**Hand-over after the customer visit: greenhouse strawberry robot**

The customer is a crop-monitoring service company that builds and repairs its own field equipment. Its people walk table-top strawberry rows to judge the fruit. It wants a self-driving greenhouse robot with an arm that brings a camera to the fruit, and later a picking tool. Volume: 10 a year.

**Greenhouse**
- Paths are 1,050 mm clear, on concrete or ground cloth, without rails. It must turn round in a 1,500 mm headland.
- Hoses and debris up to 100 mm high must pass under the body. Pipes cross at 1,450 mm.
- 5 to 40 °C, damp, with drips and irrigation spray. No hosing down.

**Driving**
- At least 1 m/s, at most 125 kg.
- Four hours' work on a charge from their 48 V chargers. One person changes the battery.

**Arm**
- Tool face up to 650 mm from the middle of the path, pointing level at the fruit, anywhere from 750 to 1,100 mm high, on both sides. The camera must also look up from below and turn to follow a stem.
- 5 kg, centred at the tool face, held in any pose for as long as needed.
- Returns to a taught view within 0.5 mm.
- Tool face to ISO 9409-1-50-4-M6, as they buy their grippers.

**Their sensors**
- Laser scanner, 103 mm across and 72 high, on one 1/4-20 screw. Its window must be at least 1,100 mm up.
- Two depth cameras, 90 x 25 x 25 mm, two M3 threads 45 mm apart: one at the tool, one looking along the path.

**Safety and service**
- Emergency stops at the front and beside the arm. They take power off all drives, and restarting needs a deliberate reset.
- Their technicians exchange a wheel drive or an arm joint with hand tools, without opening gears.

We are a small machine builder with machining, fabrication, printing and electronics assembly, and with foundries, moulders, extruders, forges, coaters and catalogue suppliers on call.

## Design

**What the brief turns into**

I size for 130 kg: the mass limit plus the payload. Two load cases rule: turning on the spot on grippy concrete, and the arm stretched out level with 5 kg.

**1. Turning in 1,500 mm: four fixed, driven wheels**

Car-type steering at 35° on a 570 mm wheelbase turns about a point 570 / tan 35° = 814 mm from the machine's centreline, so it needs over 2 m. Skid steering turns on the spot. The tyre corners sweep at most 2 x √(458² + 450²) = 1,284 mm.

The price is scrubbing. At a friction of 0.8 the tyres resist with 0.8 x 130 x 9.81 x 0.285 = 291 N m. Over a half track of 0.397 m and four wheels of 165 mm radius, that asks about 30 N m a wheel. Each 48 V gearmotor gives 40 N m, and 450°/s makes 1.3 m/s.

**2. Wheel loads stay out of the gearbox**

A wheel's weight (319 N, 84 mm outside the outer bearing) and side thrust (255 N at 165 mm) bend its axle with 69 N m. On the gearmotor's own 14 mm shaft that would be 256 MPa. So a 25 mm C45 axle runs in two 6005 bearings, in a turned housing screwed to the 5 mm side plate. At the hub's keyway it sees about 48 MPa, or twice that if two wheels carry everything.

**3. A closed, welded body**

A bolted profile frame would need a seal at every panel. I weld 5052 sheet instead: 5 mm sides, the rest 3 mm. The belly is 115 mm up, and two bulkheads make three bays with two drains each. Decks, panel and battery door close on 1.5 mm foam squeezed to 1 mm.

The battery lies across the middle bay. Its 234 mm door fits the 240 mm between the left tyres, so the 13 kg pack slides straight out.

**4. The shoulder at fruit height**

With the tool level at 650 mm, the wrist axis is 553 mm from the arm's upright axis. The two long links reach 641 mm.

- On the deck, the shoulder would be 634 mm up. For fruit at 1,100 mm the wrist would have to be at least √(553² + 390²) = 677 mm away: out of reach.
- On top of the equipment housing it is 901 mm up. The worst corner then asks at most √(553² + 275²) = 618 mm.

Uprights of 30 mm profile and a 12 mm plate carry the arm. The housing's bent covers are not loaded by it.

**5. Six axes, without backlash**

Position takes three axes, direction two, and turning the camera about its view one. A planetary gear with 10 arc minutes of play would let the tool move 2.2 mm at 764 mm. I use 100:1 strain wave gears.

| Axis | Holding torque needed | Continuous torque available |
|---|---|---|
| J1 | none on level ground | 63.8 N m |
| J2 | 5 x 9.81 x 0.764 = 37.5, plus about 38.5 for the arm: 76 N m | 1.15 x 100 x 0.75 = 86.2 N m |
| J3 | 5 x 9.81 x 0.474 = 23, plus about 16: 39 N m | 40.5 N m |
| J4 | about 8 N m | 40.5 N m |
| J5 | about 8 N m | 14 N m, the gear's limit |
| J6 | under 1 N m with a centred load | 14 N m |

J2's gear may average 140 N m and J3's 51. Their brakes hold 100 and 50 N m at the joint, without help from friction. J1's crossed roller bearing takes the 76 N m as 2 x 76 / 0.052 = 2.9 kN, against 10.6 kN.

**6. Joints that come out closed**

Gear, motor, brake, encoders and driver form one cartridge that slides into a link's mouth. The retainer has screws of its own, so the gear stays shut on the bench. J2's gear leaves no rim for axial screws, and nine radial M4 hold that cartridge. Hub and output flange are reamed together and remain a pair.

**7. Links as hollow castings**

The links bend on their way from mouth to mouth, most of them through a right angle. No cutter reaches that inside in one piece, and welded tube would add seams beside every bearing seat. Sand-cast A356, mostly 4.5 mm thick, gives the shape. The mouths are machined, and so is a hand hole in the wrist.

**8. Wires through turning joints**

An 8 mm tube with a 7 mm bore runs through each cartridge for two supply wires and the bus. Past J1 to J5 they lie in a three-turn coil that winds with the joint. The wrist camera's 4.5 mm lead doesn't fit beside them. It runs outside under ties, with loops at the joints.

**9. Scanner, cameras and stops**

A two-post mast of 40 mm profile behind the arm puts the scanner's window at 1,233 to 1,270 mm. The front camera stands level in a closed pocket behind the sloping panel.

Both stop buttons act on a two-channel relay. Drives ramp down and brake, and 0.5 s later two contactors open. A separate button resets the relay.

**Bought parts**

Gearmotors, tyred wheels, strain wave sets, frameless motors, brakes, bearings, seals, encoders, battery, converters, wheel drivers, arm controller, computer, relay, contactors and sensors.

**Making, at ten a year**

- Sheet: laser cut and bent at an inside radius of one thickness, with pressed-in nuts. No press tools.
- Profiles: sawn, drilled, some ends tapped.
- Joint pieces, foot, tool flange, axles and hubs: turned. Arm plate: milled.
- Links: sand cast with 1° of draft and 2 mm of stock on the mouths.
- Harness guides, coil cups and camera pocket: printed PA12.
- Gaskets: cut foam.

**Assembly and service**

1. Press in the nuts, weld the body, dress and coat it.
2. Lower the wheel drives through the deck openings, screw them to the sides, and fit hubs and wheels.
3. Fit the mast, electrics and battery, then panel, decks and rails.
4. Bolt on the housing frame, then covers and ends.
5. Build and run each joint in its link on the bench.
6. Join the arm from the foot outwards. Each link stands off 60 mm while its plug is screwed on.
7. Tie the camera lead, calibrate, and test both stops.

A wheel drive comes out through the deck opening, with wheel, hub and deck off, its lead disconnected and six screws undone. An arm joint comes out with its link, after the links beyond it.

**Check against the brief**

- Path 1,050 mm: met, about 916 mm over the tyres.
- Headland 1,500 mm: met in size with the arm folded, 1,284 mm without the bumpers asked for below. Whether the scrubbing tyres ruck up the ground cloth is to be tested.
- 100 mm underneath: met, about 112 mm under the lowest screw heads, less the few millimetres by which the loaded tyres flatten. There is room for 11 mm, and each tyre carries on average 33 of its rated 200 kg.
- Pipes at 1,450 mm: met with the arm folded, 1,282 mm.
- 1 m/s: met, 1.3 m/s, in rows without people. Missed among people: with a ramp of 0.5 s, the bumpers asked for below allow 0.33 m/s at most.
- 125 kg: to be weighed. The budget is 100 kg; the pieces add up to about 112 kg, which leaves at most 13 kg for the bumpers.
- Four hours: to be tested. 48 x 30 = 1,440 Wh allows 360 W on average.
- Their 48 V chargers: to be tested. They must suit a lithium iron phosphate pack and the socket's 15 A. Battery change by one person: met, after seven door screws and a plug.
- Fruit zone: met by the link lengths. Clearance of arm and lead in every pose is to be tested.
- Looking up from below: missed for the lowest fruit at full distance. Pointing straight up at 650 mm, the tool face is at least 901 - √(641² - 574²) + 97 = 713 mm above the ground, which is too close under fruit at 750 mm. This fruit must be viewed on a slant: pointing 45° up, the wrist axis comes in to 528 mm and the tool face gets down to 901 - √(641² - 528²) + 15 = 553 mm. From there it looks at fruit 750 - 553 = 197 mm farther out; for nearer fruit the arm draws in. Whether that view serves is a question for the customer. Turning the camera: met, half a turn each way.
- 5 kg held in any pose: the closed brakes suffice on paper, J2's with 100 N m against 76 and J3's with 50 against 39. For the motors it isn't shown, as J3 stands at 96% with an estimated arm weight. The links are to be weighed and warming is to be tested at 40 °C; if J3 falls short, it needs a larger motor.
- 0.5 mm return: to be tested.
- Tool face: met, and free for a gripper with camera and light in place. A plate and ring light on the face would cover all four threads and stand 13 mm in front of them. So the camera's plate sits on a collar of the tool flange, 0.5 mm behind the face, and a bar light stands beside the camera. Near the face a gripper has 49 mm from the axis to the range sensor and 73 mm to the camera, but from 60 mm on it covers the bar light, which ends 2 mm behind the face; the view past the gripper is to be tested. Sensor mounts: met, two M3 screws 45 mm apart for each camera and one 1/4-20 for the scanner. Scanner window: met, 1,233 mm.
- Stops, spray and heat: to be tested.
- Exchange of wheel drives, past the wired units in their bays, and of arm joints: to be tested. Bands bonded over the seams of J1, J4 and J6 must be stripped and replaced.
- Cost: not costed.

**Weak spots**

- A payload centred over 30 mm beyond the tool face uses up J3's reserve.
- With 5 kg the stretched arm sags by an estimated 1.7 mm. So each view must be taught with the load that the arm will carry there.
- The camera lead limits J4 and J6 to half a turn each way.
- The raised arm hides part of the scanner's view. With people in the rows the robot is not released without bumpers at nose and tail, as wide as the tyres, that trip the safety relay, and a lower speed: ramping down from 1 m/s within 0.5 s takes up to 250 mm, but the headland leaves a bumper at most √(750² - 458²) - 512 = 82 mm beyond the mast. Even if all of that gave way, the ramp would allow only 0.082 / 0.25 = 0.33 m/s. The bumpers' depth, their wiring to the relay, a shorter ramp, and the arm's speed and force near people have to be worked out. At what speed the bumpers stop the robot in time and still let it turn there is to be tested. The model still lacks these bumpers.

design.py (build123d, millimetres) builds the pieces and their assembly, and ends with product, the parts list, where each made piece names the folder of its shop programs. Its other words: bodies: what moves as one, the first standing still; joins: how the copies of a body hold; joints: a tree, each at 0 in the pose drawn; couples: gears, screws, belts and cables; rolls: how it runs on the floor; cables: drawn only; order: each copy with the way it comes from, and how far; show: about six seconds of the product at work; along: threaded on before the wire is fixed; carries: the load of its use; yearly: how many are made in a year; spec: the ratings, loads, sizes and flows of such a product; drives: what moves each axis; tools: tool points with their payload; unit: two parts of one bought reducer or screw; tolerances: datums, sizes and fits that matter, by piece. Part 1 of 5:

FILE: design.py
"""Greenhouse strawberry robot: a skid-steer base, an equipment housing, a six-axis arm with a wrist camera, and a lidar mast."""

import contextlib
import math
from types import SimpleNamespace

from build123d import *


# ================================================================ sizes: body
SIDE, PLATE, SHEET = 5, 3, 2  # side plates, which carry the wheels; the rest of the welded body; covers and brackets
BODY_HALF = 315
INSIDE_HALF = BODY_HALF - SIDE
NOSE_Y, RIDGE_Y = -495, -365
TAIL_Y = 472
LIP_Z, BROW_Z, FRAME_Z = 232, 264, 364  # the bumper groove lies between lip and brow
GROOVE_Y = -440
BELLY_Z = 115  # leaves room for the weld bead under the bearing housings
TUB_LINE = [(NOSE_Y, LIP_Z - 2), (-397, 137), (-315, BELLY_Z), (380, BELLY_Z), (TAIL_Y, 200), (TAIL_Y, FRAME_Z - PLATE)]
SLOPE = Plane((0, NOSE_Y, BROW_Z), x_dir=(1, 0, 0), z_dir=(0, BROW_Z - FRAME_Z, RIDGE_Y - NOSE_Y))
GROOVE_SEAM = 15  # up the slope to where the groove's roof is welded to it
GASKET, GASKET_GAP = 1.5, 1  # the foam under panel, decks and door, and what their screws squeeze it to
PANEL, DECK_Z = SLOPE.offset(GASKET_GAP).location, FRAME_Z + GASKET_GAP
DRAIN, DRAINS = 8, [(x, y) for x in (-200, 200) for y in (-200, 142, 200)]  # two in each bay
TAIL = Plane((0, TAIL_Y, 0), x_dir=(1, 0, 0), z_dir=(0, -1, 0))  # outside of the rear wall, looking forward
BULKHEAD_Y = 160
BULKHEAD_GROMMETS = [(x, 325) for x in (-285, 285)]
GROMMET_HOLE = 30
DECK_HALF, DECK_SCREW_X, WINDOW_HALF = 285, 277, 268
DECKS = {"Front deck": ((-356, -133), (-338, -168), (-347, -150)),  # one lid a bay: its ends, those of the opening under it, and its rows of flush screws
         "Middle deck": ((-131, 166), (-115, 145), (-123, 152)), "Rear deck": ((236, 464), (252, 440), (244, 452))}
DECK_SCREWS = {name: [(k * DECK_SCREW_X / 2, y) for k in range(-2, 3) for y in rows] + [(side * DECK_SCREW_X, sum(rows) / 2) for side in (-1, 1)] for name, (_, _, rows) in DECKS.items()}
RAIL_X, RAIL_WIDTH, RAIL_HEIGHT, RAIL_FRONT, RAIL_REAR = 297, 20, 12, -358, 452
RAIL_SCREWS_Y = (-335, 50, 425)
HARNESS_HOLE, HARNESS_SLEEVE = (0, 184), 30  # through tray and top frame; the sleeve stands above what runs off the decks

# The control panel, measured across it and up its slope.
PANEL_HALF, PANEL_HEIGHT = 293, 154
PANEL_PITCH, PANEL_EDGE, PANEL_ROWS = 96, 286, (7.5, 75, 143)
PANEL_SCREWS = [(x, s) for s in PANEL_ROWS[::2] for x in (-PANEL_EDGE, *(k * PANEL_PITCH for k in range(-2, 3)), PANEL_EDGE)] + [(side * PANEL_EDGE, PANEL_ROWS[1]) for side in (-1, 1)]
PANEL_WINDOW = (277, 16, 134)  # half width, bottom, top
CONTROL_HOLE, CONTROL_THREAD, CONTROL_DEPTH, CONTROL_ROW = 22.3, 22, 32, 113  # IEC 60947-5-1 panel hole
STOP_DISC, BUTTON_COLOURS = (60, CONTROL_HOLE, 1), {"red": "#d8323c", "green": "#1f9d6b", "yellow": "#e0b030"}
CONTROLS_X = {"stop": -226, "key": -163, "socket": -118, "red": 116, "green": 168, "yellow": 220}
CAMERA_S, CAMERA_WINDOW = 82, (102, 48)
CAMERA, CAMERA_HOLES = (90, 25, 25), 45
POCKET_DEPTH, POCKET_HEIGHT, POCKET_FALL, POCKET_CAMERA_Z = 59, 30, 3, 16  # the camera's pocket, measured level from the window's lower edge; the fall of its floor is in degrees
BRACKET_WALL, BRACKET_FLANGE, BRACKET_STUD = 4, (156, 68), 69
CAMERA_LEAD_X, CAMERA_LEAD_SLOT = 35, (9, 15)  # passes the 6.4 x 12 grip of a USB-C plug
SLOPE_ANGLE = math.degrees(math.atan2(FRAME_Z - BROW_Z, RIDGE_Y - NOSE_Y))
METER_AT, METER, METER_CUTOUT = (168, 57), (62, 34), (56, 28)
TAIL_CONTROLS = {"isolator": (225, 300), "charge": (-235, 300)}
ISOLATOR, ISOLATOR_NOSE, ISOLATOR_HOLES, ISOLATOR_STUD, ISOLATOR_STUD_X = (69, 69, 40), 52, 56, (8, 18), 19  # its body stands behind the wall

# ================================================================ sizes: wheels, measured outward from the side plate
AXLE_Y, TYRE_RADIUS, TYRE_CENTRE = 285, 165, 82
TREAD_PITCHES, TREAD_COLUMN, TREAD_GROOVE, TREAD_DEPTH = 34, 26, 7, 7
RIM_SEAT, RIM_WIDTH, RIM_DISC = 152, 84, 3
WHEEL_CIRCLE, WHEEL_PILOT = 75, 50
AXLE_D, AXLE_END, AXLE_COLLAR = 25, 78.5, (31, -58)
WHEEL_BEARING, WHEEL_BEARINGS_AT = (25, 47, 12), (-40, -8)  # 6005
WHEEL_SEAL, WHEEL_SEAL_AT = (40, 52, 7), 7
HOUSING_D, HOUSING_SPIGOT, HOUSING_CIRCLE, HOUSING_END, HOUSING_SCREWS = 80, 58, 70, -63, 6
HUB_D, HUB_FLANGE, HUB_END = 100, (64, 74), 79
AXLE_WASHER, AXLE_TAP, AXLE_KEYWAY, HUB_KEYWAY = (34, 8.4, 4), (8, 19), (2.3, 21), 3.3
AXLE_UNDERCUT = (19.5, 4)  # the slotting tool runs out into it, and breaks its chip there
HUB_KEY, HUB_KEY_AT, HUB_KEY_SEAT = (8, 7, 40), 44, 4  # DIN 6885
GEARBOX_PILOT, GEARBOX_SHAFT, GEARBOX_KEY, GEARBOX_FLANGE, GEARMOTOR_LENGTH = 50, (14, 30), 5, 8, 195

# ================================================================ sizes: battery and boxed units (size, then where each stands)
BATTERY, BATTERY_STEP, BATTERY_HANDLE = (450, 190, 150), (70, 50), (45, 100, 12)  # the step at the door's end holds handle and socket
BATTERY_SOCKET = Pos(BATTERY_STEP[0] - BATTERY[0] / 2, 70, BATTERY[2] - BATTERY_STEP[1] / 2) * Rot(0, -90, 0)
BATTERY_COLLAR, BATTERY_NOSE, BATTERY_PLUG_SIZE = (30, 4), (24, 10), (32, 44)
STRAP_X, STRAP_WIDTH, STRAP_PLAY, STRAP_SCREW_Y, STRAP_END_Y = 100, 40, 3, 114, 125
RUNNER = (400, 20, 12)
FOAM_PAD, FOAM_GAP, DOOR_PADS_Z = (36, 120, 6), 4, (165, 215)  # squeezed by a third
BATTERY_X, BATTERY_Z = FOAM_GAP - GASKET_GAP + BATTERY[0] / 2 - BODY_HALF, BELLY_Z + 2 * PLATE + RUNNER[2]
BATTERY_SCREWS = [(BATTERY_X + x, y) for x in (-STRAP_X, STRAP_X) for y in (-STRAP_SCREW_Y, STRAP_SCREW_Y)]
DOORWAY, DOOR = (99, BATTERY_Z - 0.7, 338), (117, 119, 356)  # half width, bottom, top; door and battery come straight out between the left wheels
DOOR_SCREWS = [(side * 109, z) for side in (-1, 1) for z in (140, 243, 347)] + [(0, 347)]
CASE_FOOT, CASE_NOTCH = 4, 15
CASES = {"Wheel driver": (140, 110, 30), "Main contactor": (60, 80, 65), "Precharge unit": (60, 80, 30), "Fuse block": (60, 90, 40), "Branch fuses": (76, 90, 40), "Safety relay": (45, 100, 90), "Arm controller": (150, 200, 70),
         "Computer": (130, 170, 55), "Arm converter": (75, 200, 45), "Logic converter": (70, 100, 32), "Router": (80, 90, 26), "Lidar interface": (152, 92, 46)}
FRONT_BAY = {"Wheel driver": (-150, 285)}
REAR_BAY = {"Wheel driver": (170, 285), "Branch fuses": (55, 285), "Fuse block": (-155, 285), "Safety relay": (-225, 275)}
ON_TAIL = [("Main contactor", (70, 290)), ("Precharge unit", (0, 290)), ("Main contactor", (-70, 290))]
ON_TRAY = {"Arm controller": (-195, 0), "Computer": (195, 0), "Arm converter": (-62, -10), "Logic converter": (55, 30), "Router": (42, -103)}
INTERFACE_AT, INTERFACE_WELL = (14, -294), (44, 24)  # the well in its underside takes the Ethernet plug
CONTROLLER_AT, CONTROLLER, CONTROLLER_HOLES = (120, 285), (100, 70), (90, 60)
CONTROLLER_PLUGS = {"key": (-28, 27), "red": (-10, 27), "green": (8, 27), "yellow": (26, 27), "bus": (-28, -27), "meter": (-10, -27), "relay": (8, -27), "supply": (26, -27)}
BOARD_THICKNESS, BOARD_SPACER = 1.6, 6

# ================================================================ sizes: housing, about its own middle
HOOD_Y, HOOD_HALF_LENGTH = 50, 185
HOOD_BOTTOM, EAVES_Z, HOOD_TOP, HOOD_TOP_HALF = FRAME_Z + RAIL_HEIGHT, 485, 634, 120
HOOD_LINE = [(BODY_HALF, HOOD_BOTTOM), (BODY_HALF, EAVES_Z), (HOOD_TOP_HALF, HOOD_TOP)]
HOOD_INSIDE = HOOD_HALF_LENGTH - SHEET - GASKET_GAP
COVER_SCREWS, COVER_SCREW_INSET = [(57,), (81, 166)], 12  # on the side and on the slope, from the lower edge
COVER_RIB, COVER_RIB_ENDS = 24, (36, 228)  # how far it reaches in; where it begins on the side, and ends on the slope
HOOD_GLANDS = {"Split gland": (-120, 430), "Gland": (20, 424)}  # (y, z) in the right cover
HOOD_TOP_SCREW_X, HOOD_LOW_SCREW_X = 36, 190
ROOF_SEAL, ROOF_GAP = (5, 10), 4  # foam strip beside the arm plate; the slanted edge of each cover squeezes it by a third
ARM_PLATE, ARM_PLATE_HALF, ARM_PLATE_COUNTERBORE = 12, HOOD_TOP_HALF - ROOF_GAP, 8.5
FRAME_PROFILE = SimpleNamespace(side=30, lip=2.2, deep=9, wide=16.5, nut=4.5)  # slot 8
BEAM_HALF, BEAM_Y, UPRIGHT_X = 311, HOOD_INSIDE - FRAME_PROFILE.side / 2, 100
TRAY_Z, TRAY_HALF = HOOD_BOTTOM + FRAME_PROFILE.side, 285
UPRIGHT_LENGTH = HOOD_TOP - ARM_PLATE - TRAY_Z - SHEET
UPRIGHTS = [(x, y) for x in (-UPRIGHT_X, UPRIGHT_X) for y in (-BEAM_Y, BEAM_Y)]
FAN, FAN_DEPTH, FAN_HOLES, FANS_AT = 80, 25, 71.5, [(-42, 520), (42, 520)]
FILTER, FILTER_DEPTH = 82, 8
TOP_STOP_AT, TOP_STOP_POCKET = (65, -128), (44, 8)
CUP_AT, CUP_BASE, CUP_RIM, CUP_HEIGHT, CUP_FLOOR, CUP_SCREW = (-93, -105), 46, 68, 78, 6, 12
TOP_GLANDS = [(8, -166), (-18, -150)]
ANTENNA_AT, ANTENNA_THREAD, ANTENNA_HINGE, ANTENNA = (96, 110), 12, 21, (11, 40)
FERRITE, FERRITE_PLACE = (20, 5, 30), Plane((345, 84, 460), z_dir=(2, -1, -2)).location

# ================================================================ sizes: mast
MAST_PROFILE = SimpleNamespace(side=40, lip=4.5, deep=12.2, wide=20, nut=6.4)  # slot 8
SLOT, PROFILE_CORE, SLOT_NUT = 8.2, 6.8, (22, 13.5)
MAST_Y = TAIL_Y + MAST_PROFILE.side / 2
LOWER_POST_X, LOWER_POST = 140, (255, 890)  # bottom, top
CROSS_BAR_Z, TOP_BAR_Z = 762, 1180
UPPER_POST_X, UPPER_POST = LOWER_POST_X - MAST_PROFILE.side, (CROSS_BAR_Z + MAST_PROFILE.side / 2, TOP_BAR_Z + MAST_PROFILE.side / 2 - 3)
MAST_SCREWS_Z = (272, 308, 344)
MAST_CHANNEL = (44, 28, 208)  # width, depth, bottom
JOINING_PLATE, JOINING_PLATES_Z = (80, 44, 4), (794, 871)
SHELF_D, SHELF_FOOT, SHELF_HEIGHT, SHELF_RECESS, SHELF_SCREW_X = 104, 64, 10, 7.5, 22
LIDAR_D, LIDAR_LAYERS, LIDAR_THREAD = 103, (23, 37, 12), 6.35  # 1/4-20 mount

# ================================================================ sizes: arm
SHOULDER_HEIGHT = 267  # mounting face to J2
UPPER_ALONG, UPPER_AHEAD = 284.5, 53.5  # J2 to J3
ELBOW_OFFSET, FOREARM = 77.5, 342.5  # J3 to the J4 line, and along it to J5
WRIST_OFFSET, TOOL_LENGTH = 76, 97  # J5 to the J6 line, and along it to the flange
POSE = {"J1": 103, "J2": 7, "J3": -73, "J4": 0, "J5": -31, "J6": 0}  # from the arm's zero: upper arm upright, forearm and tool down
LIMITS = {"J1": (-360, 360), "J2": (-118, 120), "J3": (-225, 11), "J4": (-360, 360), "J5": (-97, 180), "J6": (-360, 360)}
SEAMS = {"J1": 126, "J2": 26, "J3": 10, "J4": 165, "J5": 26, "J6": 60}  # where the turned link begins, along each axis
STEEL_BANDS = {"J1": (-11, 27), "J4": (-28, 14), "J6": (-29, 13)}  # from, to, about the seam
STEEL_BAND, BAND_ANGLE, BAND_GAP_ANGLE, RUBBER_BAND, BAND_CUTTER = 0.8, 359, 180, (-5.5, 12.5), 10
FOOT_D, FOOT_FLANGE, FOOT_CIRCLE, FOOT_SCREWS, FOOT_SCREW_ANGLE = 126, 8, 110, 5, 124
FOOT_SOCKET_Z, FOOT_SOCKET_ANGLE, SOCKET_COLLAR, FOOT_TIE_Z = 24, 164, 3, 110
WALL = 4.5  # of the cast links
BARREL_REAR, BARREL_ROUND = 51, 11
WRIST_CAP, WRIST_CAP_HOLE, WRIST_CAP_SEAT = 36, 30, 75.5
WRIST_BOSS, CAP_PLUG, CAP_RING, CAP_GROOVE = (40, 70), (WRIST_CAP_HOLE - 0.1, 6), (26, 2), (26.7, -4.3, -1.6)  # the O-ring is squeezed by 17%
TOOL_FACE, TOOL_CIRCLE, TOOL_RECESS, TOOL_DOWEL, TOOL_DOWEL_LENGTH = 63, 50, 31.5, 6, 10  # ISO 9409-1-50-4-M6
TOOL_BODY, TOOL_SOCKET_Z = TOOL_LENGTH - SEAMS["J6"], 20
TOOL_COLLAR, TOOL_COLLAR_CIRCLE = (86, 27, 32.5), 76  # diameter, from, to: it seats the camera plate behind the tool face
CAMERA_PLATE, CAMERA_DISC, CAMERA_NECK, CAMERA_STEP, WRIST_CAMERA_X, RANGE_SENSOR_X = 4, 90, 40, (50, 17.5), 86, -58  # the step: where, and how far back
BAR_LIGHT, BAR_LIGHT_X, BAR_LIGHT_HOLES = (12, 46, 16), 66, 28

# Every joint is one cartridge. Its z runs along the axis toward the output, and is 0 where the turned link begins
SEAM = 6  # back to the face of the link that holds the cartridge
RETAINER_TOP, FLANGE_TOP, ROLLER_TOP = -0.5, -3.5, -4.5
SPIGOT_LENGTH, PILOT_LENGTH, MOUTH_BORE_DEPTH, WEB_FILLET = 12, 10, 28, 1.5
LINK_SCREW_Z, LINK_SCREW_ANGLES, LINK_SCREW_SINK, LINK_SCREW_LENGTH = 7, (-130, -90, -50, 50, 90, 130), 0.4, {3: 10, 4: 12}
FIT = 0.04  # play of a pilot, off the shaft
NIP, FLOAT = 0.15, 0.2  # gap beside a clamped bearing ring, so that the screws bear on the ring; end play of a ring that must stay free
TIGHT, PRESSED, BONDED = 0.01, 0.02, 0.03  # on a bearing's rings; on the wave generator and the cable tube; play of a ring that is bonded in
SNUG = 0.01  # play of a pilot that centres the gear
ROTOR_BEARING, ROTOR_NOSE, ROTOR_BORE, NOSE_FLAT, TAIL_FLAT = (15, 24, 5), 14, 9, 6.4, 6.9  # 6802
ROTOR_SEAL, TUBE_SEAL, SEAL_LAND = (15, 21, 3), (8, 12, 3), 0.5  # lip seals on the rotor shaft and within it, and the shoulder behind each
SPLINE_CORD, SPLINE_GROOVE = 1, (1.5, 0.75)  # an O-ring on each face of the circular spline, squeezed by a quarter; its groove's width and depth
WAVE_HUB, SET_SCREW, COVER_COUNTERBORE = (20, 5), 4, 3.2
CABLE_TUBE, TUBE_EDGE, TUBE_BEARING, TUBE_BUSH = (8, 0.5), 0.15, (8, 12, 3.5), (9, 5.5, 1.5, 4)  # MR128; the bush's collar, bore, collar height and neck
BRAKE_CIRCLE, BRAKE_ANGLE, LEAD_ANGLE, BRAKE_LEAD_ANGLE = 42, 90, -90, 140
MOTOR_MAGNET, MAGNET_POLES, MOTOR_POLES = (18, ROTOR_BEARING[0], 3), 8, 16  # its rim runs under the angle sensor, whose field turns once for two of the motor's pole pairs
LEAD_BUSH = (4.6, 3.8, ROTOR_BEARING[2] + 1.5)
CODE_WHEEL, CODE_HUB, CODE_SHOULDER, CODE_GAP, CODE_TRACK = (25, 0.8), (11, 3), 0.5, 0.8, 10.4  # the gap is to the read head; the track's radius
READ_HEAD, READ_HEAD_HOLES, ENCODER_PLUG = (7.6, 14, 2.4), [(12, -5), (12, 5)], (4.5, 54)  # its plug: how far from the board's edge, and at which angle
DRIVER_BOARD_HOLE, BOARD_GAP, SHORT_SPACER = 10, 5, (4.5, 3.2, 3)  # the gap is to the brake
SINK_FLOOR, SINK_HOLE, SINK_SKIRT, SINK_PLAY, SINK_SLOT, GAP_PAD = BOARD_GAP - SHORT_SPACER[2], 23, 8, 0.2, 6, 2.5
MOTOR_PADS, SENSOR_PADS_OUT = 21, 2.4  # the brake's leads, and the motor's on the smaller board; how much further out the thermistor's leads land
HARNESS_WIRE, TOOL_WIRE, PAD_PITCH = 2.5, 1.2, 2.8  # the supply wires are 2.5 mm2, extra fine stranded, in PTFE; the bus pair is as thick
HARNESS_BEND, HARNESS_CREST, INLET_LEAN = 3 * HARNESS_WIRE, 9, 45  # where the wires lie at rest; the outlet's height over the board; the inlet's slant in its tie
INLET_PADS, OUTLET_PADS, SUPPLY_HOLE, TOOL_PAD = 17, 19, 2.2, (-22.5, 5.8)
HARNESS_TIE, TIE_TONGUE, TIE_BITE = (2.5, 1), 2, 0.1  # width, thickness; what it straps the wires to; how far it sinks into them
GUIDE_DECK, GUIDE_ARM, GUIDE_LEG, GUIDE_THROAT = (4.6, 7), 5, 8, 6.2  # underside and top, over the board
LOOP_CUP, LOOP_WALL, LOOP_BASE, LOOP_SCREW_CIRCLE, LOOP_SCREW_SEAT = 54, 1.2, 47, 42, 7  # the cup stands on the output flange's web, and is measured from there
LOOP_FLOOR, LOOP_SHELF, LOOP_SHELF_EDGE = 10.5, (21.5, 23), -4.5
LOOP_TURNS, LOOP_RADII, LOOP_ENTRY, LOOP_EXIT = 3, (16.5, 21), -45, 10.5  # the coil at its middle and at its ends; the angle at which it leaves the tube; the radius by which it turns in to the socket
TOOL_COIL = (12, 10)  # radius, and height of its first turn
JOINT_SOCKET, JOINT_PLUG, JOINT_BOOT, JOINT_SCREW_Y, JOINT_SOCKET_X, LOOP_EAR = (7.5, 20, 5.6), 6.5, (4.5, 10, 3.6), 7.5, -2, 2  # the plug's length beyond the socket
STAND_OFF = 60  # of a link from its flange, while the plug is screwed on
# Through each link, from its board to the plug at its other mouth. Beyond J1 the loops are 70 of slack, which lets the link stand off.
HARNESS_WAYS = {"J1": [(40, 3, 3), (30, 27, 10), (-8, 31, 10), (-14, 9, 10), (-34, 7, -3)],
                "J2": [(2, -86, -41), (14, -62, -51), (36, -11, -64), (32, 33, -85), (9, -7, -74), (39, -21, -88)],
                "J3": [(21, -95, 251), (20, -45, 223), (24, -2, 148), (24, 13, 138), (-22, 43, 84), (16, 74, 56), (-14, 87, 44)],
                "J4": [(41, 12, -53), (39, 35, -77), (28, 71, -71), (29, 66, -41), (-8, 50, -39)],
                "J5": [(-6, -84, 42), (27, -51, 61), (-22, -77, 81), (9, -61, 111), (-9, -45, 126)],
                "J6": [(60, 26, 46), (61, 23, 33), (66, 28, -15), (60, 49, -26), (78, 42, 7), (56, 47, 27), (47, 68, -31)]}
CLOCKING = {"J1": 0, "J2": 0, "J3": 0, "J4": 180, "J5": 0, "J6": -90}  # turns each board's inlet toward its harness
RATIO, EFFICIENCY, JOINT_SPEED = 100, 0.75, 180
# J2's reducer leaves the shoulder no rim for screws along the axis. Radial screws hold its cartridge, on the side that the column leaves free
SIDE_SCREW_Z, SIDE_SCREW_ANGLES, SIDE_SCREW_HOLE = -16, range(60, 301, 30), (8.5, 9.6)  # the hole: tapped, drilled
ROLLER_LEDGE, BEARING_BOSS, MOTOR_COLLAR = 3, 32, 3  # in J2: the ledge between output bearing and cup; the boss that the windings lie round; the collar behind the circular spline


def drive_sizes(like=None, **given):
    """One size of joint: the catalogue sizes of its reducer, bearing and motor, and the levels that follow from them. like: the size that it agrees with in all that is not given."""
    usual = dict(pilot_length=PILOT_LENGTH, bore_depth=MOUTH_BORE_DEPTH, side_screws=(), retainer_count=4, retainer_screw=(8, 6.5),  # the screw's length, and its thread's depth
                 hub_collar=2, sink_corner=0.5, recess=0, peak_limit=math.inf)  # the recess is for the windings; the limit is the driver's, in N m at the joint
    d = SimpleNamespace(**{**(vars(like) if like else usual), "motor_housing": given["spline"] + 3, **given})
    d.flange, d.neck, d.spigot, d.mount_circle = d.link - 3, d.link - 2, d.link - 12, d.link - 11
    d.roller_bottom = ROLLER_TOP - d.roller[2]
    d.hub_top, d.cup_face = ROLLER_TOP - 2, d.roller_bottom - d.hub_collar
    d.spline_seat = d.cup_face - d.cup_length
    d.spline_back = d.spline_seat - d.spline_width
    d.motor_wall = d.spline_back - ROTOR_SEAL[2] - SEAL_LAND - ROTOR_BEARING[2]
    d.stack_front = d.motor_wall + d.recess - 1 - (d.stator_length - d.stack) / 2
    d.cover_front = d.motor_wall + d.recess - d.stator_length - 2
    d.cover_back = d.cover_front - ROTOR_BEARING[2] - 1.5
    d.brake_back = d.cover_back - d.brake[1]
    d.rotor_tip, d.rotor_tail = d.spline_seat + WAVE_HUB[1] + 2 * SEAL_LAND + TUBE_SEAL[2], d.brake_back - MOTOR_MAGNET[2] - 0.5
    d.board_front = d.brake_back - BOARD_GAP
    d.board_back = d.board_front - BOARD_THICKNESS
    d.tube_end, d.tube_top = d.board_back - READ_HEAD[2] - CODE_GAP - CODE_WHEEL[1] + CODE_SHOULDER, d.web - 0.2
    d.hub_bottom, d.pin_floor = d.cup_face - 2.5, d.cup_face + d.hub_pin[1] + 2 * FLOAT  # a dowel lies between the flexspline's boss and this step in the flange
    d.lead_radius = min(d.stator / 2 - 3, d.board.motor_pads)
    d.brake_notch = min(d.lead_radius, MOTOR_PADS) - 2.3
    d.retainer_screws = ((d.roller[1] + d.pilot) / 2, d.retainer_count, 180 / max(d.mount_screws, d.retainer_count))  # circle, count, first angle
    # N m at the joint: what the motor gives, up to the reducer's limits for average and for repeated peak torque. The driver holds the current to these.
    d.rated, d.peak = (min(round(motor * RATIO * EFFICIENCY, 1), reducer) for motor, reducer in zip(d.motor_torque, d.reducer_torque[1:]))
    d.peak = min(d.peak, d.peak_limit)
    hub_angles = [(k + 0.5) * 360 / d.boss_screws for k in range(d.boss_screws)]
    d.pin_angles, d.hub_angles = hub_angles[::2], hub_angles[1::2]  # dowels, which bear the peak torque without friction, and screws in turn
    return d


# The two driver boards: diameter, and the radius and pitch of the motor's pads; the gap pad's width, and from where to where it lies under the bridge.
LARGE_BOARD = SimpleNamespace(name="Large driver board", diameter=66, motor_pads=27, pad_pitch=6.6, gap_pad=(22, 12, 24.5))
SMALL_BOARD = SimpleNamespace(name="Driver board", diameter=52, motor_pads=MOTOR_PADS, pad_pitch=4.5, gap_pad=(16, 12, 19))


# A brake slips at about its joint's peak torque, under the reducer's, and holds at least 1.7 times the stretched arm with its payload.
LARGE = drive_sizes(name="Large", size=20, link=98, pilot=78, chamber=53.5, mount_screws=12, link_screw=4, roller=(40, 65, 10, 52), seal=(47, 57), hub_circle=32, hub_screw=(5, 22), hub_pin=(4, 16), web=7, rim_wall=13,
                    spline=70, spline_width=7.5, spline_circle=62, spline_screws=12, spline_screw=60, spline_ring=55, pitch=50.8, cup_length=21.3, boss=32, boss_bore=16, boss_height=4.3, boss_circle=24, boss_screws=8, boss_screw=(5, 12),
                    stator=55, stack=22, stator_length=30, air_gap=39, rotor_bore=30, motor_torque=(0.85, 2), motor_amps=12, reducer_torque=(52, 64, 107), roller_kn=10.6,
                    brake=(64, 12), brake_torque=0.8, board=LARGE_BOARD, board_screw=28, sink=True, loop_angle=0, grams=(130, 56, 84, 93, 67, 225, 87, 160, 20))
MEDIUM = drive_sizes(name="Medium", size=17, link=86, pilot=67, chamber=45.5, mount_screws=8, link_screw=4, roller=(30, 55, 10, 41.5), seal=(37, 47), hub_circle=23, hub_screw=(4, 18), hub_pin=(4, 16), web=4.5, rim_wall=6,
                     spline=60, spline_width=6.5, spline_circle=54, spline_screws=12, spline_screw=55, spline_ring=47, pitch=43.2, cup_length=21.4, boss=27.2, boss_bore=11, boss_height=3.6, boss_circle=19, boss_screws=6, boss_screw=(5, 12),
                     stator=47, stack=19, stator_length=26, air_gap=33, rotor_bore=24, motor_torque=(0.54, 1.35), motor_amps=8, reducer_torque=(31, 51, 70), roller_kn=8.36,
                     brake=(56, 12), brake_torque=0.5, board=SMALL_BOARD, board_screw=28, sink=True, loop_angle=90, grams=(80, 36, 54, 72, 48, 138, 59, 120, 19))
SMALL = drive_sizes(name="Small", size=14, link=72, pilot=54, chamber=37.5, mount_screws=8, link_screw=3, roller=(25, 41, 8, 32), seal=(30, 37), hub_circle=18.5, hub_screw=(3, 16), hub_pin=(3, 14), web=3, rim_wall=6,
                    spline=50, spline_width=6, spline_circle=44, spline_screws=6, spline_screw=45, spline_ring=37.5, pitch=35.6, cup_length=18.5, boss=23, boss_bore=11, boss_height=3, boss_circle=17, boss_screws=6, boss_screw=(4, 10),
                    stator=38, stack=12, stator_length=18, air_gap=26, rotor_bore=19, motor_torque=(0.2, 0.5), motor_amps=3.5, reducer_torque=(10, 14, 36), roller_kn=3.83,
                    brake=(48, 11), brake_torque=0.25, board=SMALL_BOARD, board_screw=25, sink=False, loop_angle=15, grams=(50, 20, 32, 30, 20, 60, 22, 70, 12))
# J2 carries the whole arm: a larger gear, motor and brake behind the large joint's output. Its windings reach into the motor's front wall, so that it is just as long.
HEAVY = drive_sizes(like=LARGE, name="Heavy", size=25, pilot=88, pilot_length=20, bore_depth=52, chamber=66, mount_screws=0, side_screws=SIDE_SCREW_ANGLES, retainer_count=12, retainer_screw=(12, 10), hub_collar=4, hub_pin=(4, 18),
                    spline=85, spline_width=10, spline_circle=75, spline_screws=16, spline_screw=55, spline_ring=68, pitch=63.5, cup_length=23.8, boss=40, boss_bore=20, boss_height=4.5, boss_circle=30,
                    stator=68, stack=20, stator_length=28, air_gap=48, rotor_bore=38, motor_housing=81, recess=5, motor_torque=(1.15, 2.7), motor_amps=15.5, reducer_torque=(87, 140, 204), peak_limit=130,
                    brake=(70, 12), brake_torque=1, sink_corner=1.5, grams=(190, 90, 140, 93, 67, 330, 112, 190, 20))
FROM_LARGE = ("roller outer", "roller inner", "seal", "output flange", "cable tube", "gap pad", "rubber band", "steel band")  # the heavy joint has none of its own
DRIVES = {"J1": LARGE, "J2": HEAVY, "J3": MEDIUM, "J4": MEDIUM, "J5": SMALL, "J6": SMALL}


def stations(at, heading, *rows):
    """Guide sections of a link. Each row: two opposite points (along, y) of its outline, half its width across, its wall, and how full it is (2: an ellipse)."""
    origin, lean = Vector(at[0], 0, at[1]), math.radians(heading)
    along, across = Vector(math.sin(lean), 0, math.cos(lean)), Vector(math.cos(lean), 0, -math.sin(lean))
    return [(origin + along * pu + Vector(0, py, 0), origin + along * qu + Vector(0, qy, 0), across * half, wall, full) for pu, py, qu, qy, half, wall, full in rows]


# Each link flows from mouth to mouth as one bent tube, with 2 mm of stock on the mouths. In a link's frame x is ahead, y to the left and z up, at the arm's zero.
UPPER_HEADING, ELBOW_HEADING = 48, 138
SHOULDER_SKIN = stations(
    (0, 0), 0, (-143, 49.5, -143, -49.5, 49.5, 8.5, 2), (-134, 49.5, -134, -49.5, 49.5, 8.5, 2), (-120, 49.5, -120, -49.5, 49.5, 7, 2), (-102, 49, -104, -49, 49, WALL, 2),
    (-80, 49, -84, -53, 49, WALL, 2), (-64, 42, -60, -87, 49, WALL, 2.1), (-57, 26, -24, -108, 50, WALL, 2.5), (-54, 14, 27, -106, 51, WALL, 2.7),
    (-51, 8, 54, -74, 51, WALL, 2.4), (-49, 8, 51, -26, 49, 6, 2), (-49, 11, 49, 0, 49, 7.5, 2), (-49, 16, 49, 12, 49, 7.5, 2), (-49, 22, 49, 22, 49, 7.5, 2))
UPPER_SKIN = stations(
    (0, 0), 0, (48, 24, -48, 24, 48, 7, 2), (48, 30, -48, 31, 48, 7, 2), (48, 38, -48, 40, 48, 7, 2), (48, 45, -48, 52, 48, 6, 2), (52, 50, -52, 80, 50, WALL, 2), (58, 50, -32, 108, 51, WALL, 2.1),
    (66, 44, 14, 114, 51, WALL, 2.1), (80, 30, 72, 108, 51, WALL, 2.1), (106, 2, 128, 84, 48, WALL, 2), (146, -34, 172, 46, 42, WALL, 2), (190, -68, 205, 12, 39, WALL, 2)) + stations(
    (6, 240), 24, (2, -96, -2, -10, 40, WALL, 2.1)) + stations(
    (UPPER_AHEAD, UPPER_ALONG), UPPER_HEADING, (-30, -117, -52, -16, 44, WALL, 2.5), (20, -119, -47, -14, 45, WALL, 2.8), (48, -88, -44, -12, 45, WALL, 2.5), (45, -42, -43, -9, 43, 6, 2),
    (43, -16, -43, -6, 43, 11.5, 2), (43, -4, -43, 0, 43, 11.5, 2), (43, 6, -43, 6, 43, 11.5, 2))
ELBOW_SKIN = stations(
    (0, 0), ELBOW_HEADING, (42, 8, -42, 8, 42, 7, 2), (42, 14, -42, 15, 42, 7, 2), (42, 22, -42, 24, 42, 7, 2), (42, 29, -42, 36, 42, 6, 2), (46, 34, -45, 60, 43, WALL, 2), (52, 33, -30, 84, 44, WALL, 2.1),
    (57, 24, 10, 90, 44, WALL, 2.1), (59, -4, 48, 90, 45, WALL, 2.1), (66, -36, 82, 92, 47, WALL, 2.3)) + stations(
    (75, -77), 150, (-12, -44, 16, 94, 49, WALL, 2.4)) + stations(
    (ELBOW_OFFSET + 5, -102), 170, (-4, -45, 28, 82, 48, WALL, 2.2)) + stations(
    (ELBOW_OFFSET, 0), 180, (124, -43, 132, 45, 43, 6, 2), (140, -43, 141, 43, 43, 11.5, 2), (152, -43, 152, 43, 43, 11.5, 2), (161, -43, 161, 43, 43, 11.5, 2))
FOREARM_SKIN = stations(
    (0, FOREARM), 180, (163, 43.5, 163, -43.5, 43.5, 8.5, 2), (172, 43.5, 172, -43.5, 43.5, 8.5, 2), (184, 43, 183, -43, 43, 7, 2), (202, 40, 196, -45, 42, WALL, 2), (215, 6, 209, -56, 40, WALL, 2),
    (227, -26, 224, -72, 36, WALL, 2.1), (246, -43, 246, -85, 33, WALL, 2.2), (270, -44, 276, -90, 32, WALL, 2.3), (294, -40, 314, -91, 36, WALL, 2.5),
    (303, -24, 360, -90, 39, WALL, 2.8), (305, -10, 383, -68, 39, WALL, 2.6), (306.5, -2, 380, -24, 36, 6, 2), (306.5, 5, 378.5, 2, 36, 11, 2),
    (306.5, 14, 378.5, 12, 36, 11, 2), (306.5, 22, 378.5, 22, 36, 11, 2))
WRIST_SKIN = stations(
    (0, 0), 90, (35, 24, -35, 24, 35, 7, 2), (35, 30, -35, 31, 35, 7, 2), (35, 37, -35, 39, 35, 7, 2), (35, 41, -35, 48, 35, 6, 2), (37, 44, -38, 64, 37, WALL, 2), (40, 45, -22, 80, 38, 6, 2.3),
    (44, 44.5, 14, 82, 37, 6, 2.3), (48.5, 40, 52, 77, 33, WALL, 2.1), (51, 27, 80, 60, 28, WALL, 2), (52, 12, 94, 36, 25, WALL, 2), (56, 2, 96, 10, 23, WALL, 2))
LINK_TIES = {"shoulder": (SHOULDER_SKIN, 0.33), "upper arm": (UPPER_SKIN, 0.53), "forearm": (FOREARM_SKIN, 0.52)}  # how far along each link
TIE_WIDTH, TIE_THICKNESS = 4.8, 1.8


def mouth(origin, axis, heading=90):
    """A joint's frame in a link: z along the axis toward the output, x toward the heading."""
    return Plane(origin, x_dir=(math.sin(math.radians(heading)), 0, math.cos(math.radians(heading))), z_dir=axis).location


HOLDS = {"J1": Pos(0, 0, SEAMS["J1"]), "J2": mouth((0, SEAMS["J2"], 0), (0, 1, 0), 180), "J3": mouth((UPPER_AHEAD, SEAMS["J3"], UPPER_ALONG), (0, 1, 0), UPPER_HEADING + 180),
         "J4": mouth((ELBOW_OFFSET, 0, -SEAMS["J4"]), (0, 0, -1)), "J5": mouth((0, SEAMS["J5"], 0), (0, 1, 0), 0), "J6": mouth((WRIST_OFFSET, 0, -SEAMS["J6"]), (0, 0, -1))}
TURNS = {"J1": Pos(0, 0, SEAMS["J1"] - SHOULDER_HEIGHT), "J2": mouth((0, SEAMS["J2"], 0), (0, 1, 0), 0), "J3": mouth((0, SEAMS["J3"], 0), (0, 1, 0), ELBOW_HEADING),
         "J4": mouth((0, 0, FOREARM - SEAMS["J4"]), (0, 0, -1)), "J5": mouth((0, SEAMS["J5"], 0), (0, 1, 0)), "J6": Location()}

FRAMES = {"chassis": Pos(0, HOOD_Y, HOOD_TOP) * Rot(0, 0, 90)}
FRAMES["shoulder"] = FRAMES["chassis"] * Pos(0, 0, SHOULDER_HEIGHT) * Rot(0, 0, POSE["J1"])
FRAMES["upper arm"] = FRAMES["shoulder"] * Rot(0, POSE["J2"], 0)
FRAMES["elbow"] = FRAMES["upper arm"] * Pos(UPPER_AHEAD, 0, UPPER_ALONG) * Rot(0, POSE["J3"], 0)
FRAMES["forearm"] = FRAMES["elbow"] * Pos(ELBOW_OFFSET, 0, -FOREARM) * Rot(0, 0, -POSE["J4"])
FRAMES["wrist"] = FRAMES["forearm"] * Rot(0, POSE["J5"], 0)
FRAMES["tool"] = FRAMES["wrist"] * HOLDS["J6"] * Rot(0, 0, POSE["J6"])
CHAIN = dict(zip(POSE, zip(FRAMES, list(FRAMES)[1:])))  # joint: the body that holds it, the body that it turns
SEATS = {joint: (FRAMES[fixed] * HOLDS[joint] * Rot(0, 0, CLOCKING[joint]), FRAMES[turned] * TURNS[joint]) for joint, (fixed, turned) in CHAIN.items()}  # the same, as frames on its axis

# ================================================================ sizes: fasteners
PITCH = {2: 0.4, 3: 0.5, 4: 0.7, 5: 0.8, 6: 1, 8: 1.25}
CLEARANCE = {2: 2.4, 3: 3.4, 4: 4.5, 5: 5.5, 6: 6.6, 8: 9}
CAP_HEAD = {2: (3.8, 1.5), 3: (5.5, 2.5), 4: (7, 3), 5: (8.5, 4), 6: (10, 5), 8: (13, 6)}  # diameter, key
BUTTON_HEAD = {3: (5.7, 1.65, 2), 4: (7.6, 2.2, 2.5), 6: (10.5, 3.3, 4)}  # diameter, height, key
COUNTERBORE = {3: 6, 6: 11, 8: 14}
CLINCH = {3: (4.2, 6.3, 1.5), 4: (5.4, 7.9, 2), 6: (8.7, 11, 4)}  # hole, body, height
GLAND_THREAD, SPLIT_GLAND_THREAD, CAMERA_LEAD = 16, 20, 4.5  # the larger hole and its nut pass the 16 x 8 grip of a USB-A plug

UP, DOWN = (Align.CENTER, Align.CENTER, Align.MIN), (Align.CENTER, Align.CENTER, Align.MAX)
FLIP = Rot(180, 0, 0)


# ================================================================ sketches and features that many pieces share
def neighbours(points):
    return zip([points[-1], *points[:-1]], points, [*points[1:], points[0]])


def shape(*points):
    """A closed outline; a third number at a corner chamfers it, or rounds it if it is negative."""
    corners = []
    for before, point, after in neighbours(points):
        here = Vector(*point[:2])
        corners += [here + (Vector(*other[:2]) - here).normalized() * point[2] for other in (before, after)] if point[2:] and point[2] > 0 else [here]
    face = Face(Wire.make_polygon(corners))
    for x, y, radius in (point for point in points if point[2:] and point[2] < 0):
        face = face.fillet_2d(-radius, [face.vertices().sort_by_distance((x, y, 0))[0]])
    return face if face.normal_at().Z > 0 else -face


def half_section(*points):
    """The section (radius, z) of a round piece."""
    return Plane.XZ * shape(*points)


def bent(line, thickness):
    """The section of a sheet that lies to the left of a line, bent at an inside radius of one thickness."""
    points = [Vector(*point) for point in line]
    lefts = [(b - a).normalized().rotate(Axis.Z, 90) for a, b in zip(points, points[1:])]
    near, far = [], []
    for point, one, two in zip(points, [lefts[0], *lefts], [*lefts, lefts[-1]]):
        across, turn = point + (one + two) * (thickness / (1 + one.dot(two))), one.cross(two).Z
        radii = (0, 0) if abs(turn) < 1e-6 else (2 * thickness, thickness) if turn > 0 else (thickness, 2 * thickness)
        near.append((point.X, point.Y, -radii[0]))
        far.append((across.X, across.Y, -radii[1]))
    return shape(*near, *far[::-1])


def ring(bore, outside, bottom, top, edge=0):
    return half_section((bore / 2, bottom, edge), (outside / 2, bottom, edge), (outside / 2, top, edge), (bore / 2, top, edge))


def hexagon(across):
    return Face(Wire.make_polygon([Vector(across / math.sqrt(3), 0).rotate(Axis.Z, 60 * k) for k in range(6)]))


def drilled(d, depth):
    """Holes downward from the current locations. At a thread's size they are tapped through."""
    Cylinder(d / 2, depth, align=DOWN, mode=Mode.SUBTRACT)


def tapped(d, depth):
    drilled(d, depth)
    drilled(d - PITCH[d], depth + 3 * PITCH[d])


def reamed(d, depth, drill_depth):
    drilled(d, depth)
    drilled(d - 0.2, drill_depth)


def counterbored(d, depth, head):
    drilled(CLEARANCE[d], depth)
    drilled(COUNTERBORE[d], head)


def countersunk(d, depth, sink=0):
    """For ISO 10642, whose head lies sink below the face."""
    rim = 1.12 * d + sink
    drilled(CLEARANCE[d], depth)
    Cone(CLEARANCE[d] / 2, rim, rim - CLEARANCE[d] / 2, align=DOWN, mode=Mode.SUBTRACT)


def at_angles(diameter, z, angles):
    return [Rot(0, 0, angle) * Pos(diameter / 2, 0, z) for angle in angles]


def circle_of(diameter, z, count, start=0):
    return at_angles(diameter, z, [start + k * 360 / count for k in range(count)])


def radial(diameter, z, angles):
    """Places on a cylinder, with z pointing out of it."""
    return [place * Rot(0, 90, 0) for place in at_angles(diameter, z, angles)]


def flipped(places):
    return [place * FLIP for place in places]


def level(points, z=0):
    return [Pos(x, y, z) for x, y in points]

def grid(wide, long, at=(0, 0)):
    return [(at[0] + i * wide / 2, at[1] + j * long / 2) for i in (-1, 1) for j in (-1, 1)]


def case_holes(name, at=(0, 0)):
    return grid(CASES[name][0] - 18, CASES[name][1] - 18, at)


def unit_holes(units):
    return [hole for name, at in units.items() for hole in case_holes(name, at)]


def blend(guides, t):
    """The section at t (0 to 1) on the smooth curve that a link's guide sections draw, a cubic B-spline."""
    spans = len(guides) - 3
    knots, k = [0] * 3 + list(range(spans + 1)) + [spans] * 3, min(int(t * spans), spans - 1)
    rows = list(guides[k:k + 4])
    for step in (1, 2, 3):
        for j in range(3, step - 1, -1):
            share = (t * spans - knots[j + k]) / (knots[j + 4 + k - step] - knots[j + k])
            rows[j] = [a * (1 - share) + b * share for a, b in zip(rows[j - 1], rows[j])]
    return rows[3]


def outline(guides, t, grown=0, count=20):
    p, q, across, _, full = blend(guides, t)
    turns = [(math.cos(2 * math.pi * k / count), math.sin(2 * math.pi * k / count)) for k in range(count)]
    spokes = [((p - q) / 2 * c + across * s) / (abs(c) ** full + abs(s) ** full) ** (1 / full) for c, s in turns]
    return [(p + q) / 2 + spoke + spoke.normalized() * grown for spoke in spokes]


def section_wire(points):
    """A link's section in two halves, which leave the parting line with one degree of draft."""
    halves, count = [], len(points) // 2
    for run in (points, points[count:] + points[:count]):
        ways = [(run[k + 1] - run[k - 1]) * (2 / 3) - (run[k + 2] - run[k - 2]) / 12 for k in (0, count)]
        draft = (run[count] - run[0]).normalized() * math.tan(math.radians(1))
        halves.append(Edge.make_spline(run[:count + 1], [way + draft * way.length for way in ways], parameters=list(range(count + 1)), scale=False))
    return Wire(halves)


def skin(guides, hollow=False):
    """A link's outside as one loft, or the room inside it."""
    steps, wires = 3 * (len(guides) - 3), []
    for k in range(steps + 1):
        t = k / steps
        wall = blend(guides, t)[3] * hollow
        points = outline(guides, t)
        if hollow and 0 < k < steps:
            middle, back, ahead = sum(points, Vector()) / len(points), outline(guides, t - 0.01), outline(guides, t + 0.01)
            normals = [(before - after).cross(b - a).normalized() for (before, _, after), a, b in zip(neighbours(points), back, ahead)]
            inward = math.copysign(wall, sum(normal.dot(middle - point) for normal, point in zip(normals, points)))
            wires.append(section_wire([point + normal * inward for normal, point in zip(normals, points)]))
        else:
            wires.append(section_wire(outline(guides, t, -wall)))
    return Solid.make_loft(wires)


# ================================================================ body
def rounded_window(half, start, end, radius):
    return shape((-half, start, -radius), (half, start, -radius), (half, end, -radius), (-half, end, -radius))


def side_plate(door=False):
    with BuildPart() as plate:
        extrude(shape(*[(y, z, -2 * PLATE) for y, z in TUB_LINE[1:-1]], (TAIL_Y, FRAME_Z), (RIDGE_Y, FRAME_Z, -2 * PLATE), (NOSE_Y, BROW_Z, -0.5),
                      (GROOVE_Y, BROW_Z, -PLATE), (GROOVE_Y, LIP_Z, -PLATE), (NOSE_Y, LIP_Z), TUB_LINE[0]), SIDE)
        with Locations((-AXLE_Y, TYRE_RADIUS, SIDE), (AXLE_Y, TYRE_RADIUS, SIDE)):
            drilled(HOUSING_SPIGOT + 0.4, SIDE)
            with Locations(circle_of(HOUSING_CIRCLE, 0, HOUSING_SCREWS)):
                drilled(CLEARANCE[6], SIDE)
        if door:
            extrude(rounded_window(*DOORWAY, 4), SIDE, mode=Mode.SUBTRACT)
            with Locations(level(DOOR_SCREWS, SIDE)):
                drilled(CLINCH[4][0], SIDE)
    return plate.part


def make_left_side_plate():
    return side_plate(door=True)


def make_right_side_plate():
    return side_plate()


def make_battery_door():
    """Its pads hold the battery against the tray's lip"""
    with BuildPart() as door:
        extrude(rounded_window(*DOOR, 6), PLATE)
        with Locations(level(DOOR_SCREWS, PLATE)):
            drilled(CLEARANCE[4], PLATE)
    return door.part


def gasket(outline, opening, screws, thread):
    """A frame of self-adhesive foam, drawn free"""
    with BuildPart() as frame:
        extrude(outline, GASKET)
        extrude(opening, GASKET, mode=Mode.SUBTRACT)
        with Locations(level(screws, GASKET)):
            drilled(CLEARANCE[thread], GASKET)
    return frame.part


def make_door_gasket():
    return gasket(rounded_window(*DOOR, 6), rounded_window(*DOORWAY, 4), DOOR_SCREWS, 4)


def make_panel_gasket():
    return gasket(rounded_window(PANEL_HALF, 0, PANEL_HEIGHT, 2), rounded_window(*PANEL_WINDOW, 8), PANEL_SCREWS, 3)


def make_deck_gasket(name):
    ends, opening, _ = DECKS[name]
    return gasket(rounded_window(DECK_HALF, *ends, 3), rounded_window(WINDOW_HALF, *opening, 8), DECK_SCREWS[name], 3)


def make_interface_gasket():
    """Under the lidar's box: it shuts in the deck's hole and the box's screws."""
    half, end = (size / 2 for size in CASES["Lidar interface"][:2])
    return gasket(rounded_window(half, -end, end, 4), rounded_window(half - 18, 18 - end, end - 18, 8), case_holes("Lidar interface"), 4)


def make_mast_channel():
    """Welded inside the rear wall, it leads a mast post's moment into the wall's lower bend and the top frame"""
    half, deep, bottom = MAST_CHANNEL[0] / 2, *MAST_CHANNEL[1:]
    with BuildPart() as channel:
        extrude(Plane.XZ.offset(-bottom) * bent([(-half, deep), (-half, 0), (half, 0), (half, deep)], PLATE), FRAME_Z - PLATE - bottom, dir=(0, 1, 0))
        with Locations([(0, z, PLATE) for z in MAST_SCREWS_Z]):
            drilled(CLEARANCE[6], PLATE)
    return channel.part


def make_tub():
    with BuildPart() as tub:
        extrude(Plane.YZ * bent(TUB_LINE, PLATE), INSIDE_HALF, both=True)
        with Locations(level(BATTERY_SCREWS, BELLY_Z + PLATE)):
            drilled(CLEARANCE[6], PLATE)
        with Locations(level(DRAINS, BELLY_Z + PLATE)):
            drilled(DRAIN, PLATE)
        with Locations(TAIL.offset(PLATE)):
            with Locations([hole for name, at in ON_TAIL for hole in case_holes(name, at)]):
                drilled(CLEARANCE[4], PLATE)
            with Locations([(side * LOWER_POST_X, z) for side in (-1, 1) for z in MAST_SCREWS_Z]):
                drilled(CLEARANCE[6], PLATE)
            with Locations(TAIL_CONTROLS["charge"]):
                drilled(CONTROL_HOLE, PLATE)
            with Locations(TAIL_CONTROLS["isolator"]):
                drilled(ISOLATOR_NOSE + 1, PLATE)
                with Locations(grid(ISOLATOR_HOLES, ISOLATOR_HOLES)):
                    drilled(CLEARANCE[4], PLATE)
    return tub.part


def make_bumper_channel():
    """Closes the nose between the tub's lip and the underside of the slope."""
    seam = SLOPE.from_local_coords((0, GROOVE_SEAM, -PLATE))
    with BuildPart() as channel:
        extrude(Plane.YZ * bent([(seam.Y, seam.Z - PLATE), (GROOVE_Y, seam.Z - PLATE), (GROOVE_Y, LIP_Z), (NOSE_Y + 5.5, LIP_Z)], PLATE), INSIDE_HALF, both=True)
    return channel.part


def rail_holes():
    return [(side * RAIL_X, y) for side in (-1, 1) for y in (*RAIL_SCREWS_Y, HOOD_Y - BEAM_Y, HOOD_Y + BEAM_Y)]


def make_top_frame():
    with BuildPart() as frame:
        extrude(Plane.YZ * bent([(TAIL_Y, FRAME_Z), (RIDGE_Y, FRAME_Z), (NOSE_Y, BROW_Z)], PLATE), INSIDE_HALF, both=True)
        extrude(SLOPE * rounded_window(*PANEL_WINDOW, 8), -PLATE, mode=Mode.SUBTRACT)
        for _, opening, _ in DECKS.values():
            extrude(Pos(0, 0, FRAME_Z) * rounded_window(WINDOW_HALF, *opening, 8), -PLATE, mode=Mode.SUBTRACT)
        with Locations((*HARNESS_HOLE, FRAME_Z)):
            drilled(GROMMET_HOLE, PLATE)
        for size, places in ((3, [SLOPE.location * place for place in level(PANEL_SCREWS)]), (3, level(sum(DECK_SCREWS.values(), []), FRAME_Z)), (6, level(rail_holes(), FRAME_Z))):
            with Locations(places):
                drilled(CLINCH[size][0], PLATE)
    return frame.part


def bulkhead(units, board_holes=()):
    """A cross wall, seen from its bay; the corners clear the weld beads"""
    bottom, top = BELLY_Z + PLATE, FRAME_Z - PLATE
    with BuildPart() as wall:
        extrude(shape((-INSIDE_HALF, bottom, 6), (INSIDE_HALF, bottom, 6), (INSIDE_HALF, top, 6), (-INSIDE_HALF, top, 6)), PLATE)
        with Locations(level(BULKHEAD_GROMMETS, PLATE)):
            drilled(GROMMET_HOLE, PLATE)
        with Locations(level(unit_holes(units), PLATE)):
            drilled(CLINCH[4][0], PLATE)
        if board_holes:
            with Locations(level(board_holes, PLATE)):
                drilled(CLINCH[3][0], PLATE)
    return wall.part


def make_front_bulkhead():
    return bulkhead(FRONT_BAY, grid(*CONTROLLER_HOLES, CONTROLLER_AT))


def make_rear_bulkhead():
    return bulkhead(REAR_BAY)


def deck(name, interface=False):
    with BuildPart() as lid:
        extrude(rounded_window(DECK_HALF, *DECKS[name][0], 3), SHEET)
        with Locations(level(DECK_SCREWS[name], SHEET)):
            countersunk(3, SHEET)
        if interface:  # its screws, and the way for the lead under the box
            with Locations((*INTERFACE_AT, SHEET)):
                drilled(GROMMET_HOLE, SHEET)
                with Locations(case_holes("Lidar interface")):
                    drilled(CLEARANCE[4], SHEET)
    return lid.part


def make_front_deck():
    return deck("Front deck", interface=True)


def make_middle_deck():
    return deck("Middle deck")


def make_rear_deck():
    return deck("Rear deck")


def make_deck_rail():
    with BuildPart() as rail:
        with Locations((0, (RAIL_FRONT + RAIL_REAR) / 2)):
            Box(RAIL_WIDTH, RAIL_REAR - RAIL_FRONT, RAIL_HEIGHT, align=UP)
        with Locations([(0, y, RAIL_HEIGHT) for y in RAIL_SCREWS_Y]):
            countersunk(6, RAIL_HEIGHT)
        with Locations([(0, HOOD_Y + side * BEAM_Y, RAIL_HEIGHT) for side in (-1, 1)]):
            drilled(CLEARANCE[6], RAIL_HEIGHT)
    return rail.part


def make_control_panel():
    with BuildPart() as panel:
        with BuildSketch():
            RectangleRounded(2 * PANEL_HALF, PANEL_HEIGHT, 2, align=(Align.CENTER, Align.MIN))
            with Locations(PANEL_SCREWS):
                Circle(CLEARANCE[3] / 2, mode=Mode.SUBTRACT)
            with Locations([(x, CONTROL_ROW) for x in CONTROLS_X.values()]):
                Circle(CONTROL_HOLE / 2, mode=Mode.SUBTRACT)
            with Locations((0, CAMERA_S)):
                RectangleRounded(*CAMERA_WINDOW, 1.5, mode=Mode.SUBTRACT)
                with GridLocations(2 * BRACKET_STUD, 0, 2, 1):
                    Circle(1.5, mode=Mode.SUBTRACT)  # flush M3 studs
            with Locations(METER_AT):
                Rectangle(*METER_CUTOUT, mode=Mode.SUBTRACT)
        extrude(amount=SHEET)
    return panel.part


def hat(half, height, end, thickness):
    """The section of a strap that stands on two feet, round something 2 x half wide."""
    return bent([(-end, 0), (-half, 0), (-half, height), (half, height), (half, 0), (end, 0)], thickness)


def make_camera_bracket():
    """A closed pocket behind the panel's window, in which the camera stands level. Its floor drains outward, its flange is bedded in sealant, and the camera's back shuts the slot for the lead."""
    half, wall, rise = CAMERA_WINDOW[0] / 2, BRACKET_WALL, POCKET_DEPTH * math.tan(math.radians(POCKET_FALL))
    window = Plane(Rot(SLOPE_ANGLE, 0, 0) * Pos(0, CAMERA_WINDOW[1] / 2, 0))
    with BuildPart() as bracket:
        extrude(Plane.YZ * shape((-2 * wall, -wall), (POCKET_DEPTH + wall, rise - wall, -wall), (POCKET_DEPTH + wall, POCKET_HEIGHT + wall, -wall), (-2 * wall, POCKET_HEIGHT + wall)), half + wall, both=True)
        split(bisect_by=window, keep=Keep.BOTTOM)
        with BuildSketch(window):
            RectangleRounded(*BRACKET_FLANGE, 6)
            with GridLocations(2 * BRACKET_STUD, 0, 2, 1):
                Circle(CLEARANCE[3] / 2, mode=Mode.SUBTRACT)
        extrude(amount=-wall)
        extrude(Plane.YZ * shape((0, 0), (POCKET_DEPTH, rise), (POCKET_DEPTH, POCKET_HEIGHT), (0, POCKET_HEIGHT)), half, both=True, mode=Mode.SUBTRACT)
        with Locations(Plane.XZ.offset(-POCKET_DEPTH)):
            with Locations([(side * CAMERA_HOLES / 2, POCKET_CAMERA_Z) for side in (-1, 1)]):
                drilled(CLEARANCE[3], wall)
        with BuildSketch(Plane.XZ.offset(-POCKET_DEPTH)):
            with Locations((-CAMERA_LEAD_X, POCKET_CAMERA_Z)):
                RectangleRounded(*CAMERA_LEAD_SLOT, 2)
        extrude(amount=-wall, mode=Mode.SUBTRACT)
    return bracket.part


def make_battery_runner():
    """Two of them lift the tray over the weld bead and up to the doorway's sill"""
    with BuildPart() as runner:
        Box(*RUNNER, align=UP)
        with Locations(level([(-STRAP_X, 0), (STRAP_X, 0)], RUNNER[2])):
            drilled(CLEARANCE[6], RUNNER[2])
    return runner.part


def make_battery_tray():
    """The battery slides in on it, up to its lip"""
    lip = BATTERY_X + BATTERY[0] / 2 + PLATE
    with BuildPart() as tray:
        extrude(Plane.XZ * bent([(1 - INSIDE_HALF, 0), (lip, 0), (lip, 40)], PLATE), STRAP_END_Y, both=True)
        with Locations(level(BATTERY_SCREWS, PLATE)):
            drilled(CLEARANCE[6], PLATE)
    return tray.part


def make_battery_strap():
    """Presses the battery down through a foam pad"""
    with BuildPart() as strap:
        extrude(Plane.YZ * hat(BATTERY[1] / 2 + STRAP_PLAY, BATTERY[2] + FOAM_GAP, STRAP_END_Y, PLATE), STRAP_WIDTH / 2, both=True)
        with Locations((0, -STRAP_SCREW_Y, PLATE), (0, STRAP_SCREW_Y, PLATE)):
            drilled(CLINCH[6][0], PLATE)
    return strap.part


def make_controller_board():
    """The bare board of the base controller"""
    with BuildPart() as board:
        with BuildSketch():
            RectangleRounded(*CONTROLLER, 3)
            with Locations(grid(*CONTROLLER_HOLES)):
                Circle(1.6, mode=Mode.SUBTRACT)
        extrude(amount=BOARD_THICKNESS)
    return board.part


# ================================================================ wheel drives
def make_bearing_housing():
    seat, inner, outer, end = WHEEL_BEARING[1] / 2, WHEEL_BEARINGS_AT[0] + WHEEL_BEARING[2], WHEEL_BEARINGS_AT[1] - FLOAT, WHEEL_SEAL_AT + WHEEL_SEAL[2]
    with BuildPart() as housing:
        revolve(half_section((WHEEL_SEAL[1] / 2, end, 0.7), (HOUSING_SPIGOT / 2, end, 1), (HOUSING_SPIGOT / 2, -SIDE), (HOUSING_D / 2, -SIDE, 0.5), (HOUSING_D / 2, HOUSING_END, 0.5),
                             (GEARBOX_PILOT / 2, HOUSING_END, 0.5), (GEARBOX_PILOT / 2, HOUSING_END + 4), (seat, HOUSING_END + 4, 0.5), (seat, inner), (seat - 2.5, inner), (seat - 2.5, outer),
                             (seat, outer), (seat, WHEEL_SEAL_AT, 0.5), (WHEEL_SEAL[1] / 2, WHEEL_SEAL_AT)), Axis.Z)
        with Locations(circle_of(HOUSING_CIRCLE, -SIDE, HOUSING_SCREWS)):
            tapped(6, 15)
        with Locations(flipped(circle_of(HOUSING_CIRCLE, HOUSING_END, 4, 45))):
            tapped(5, 12)
    return housing.part
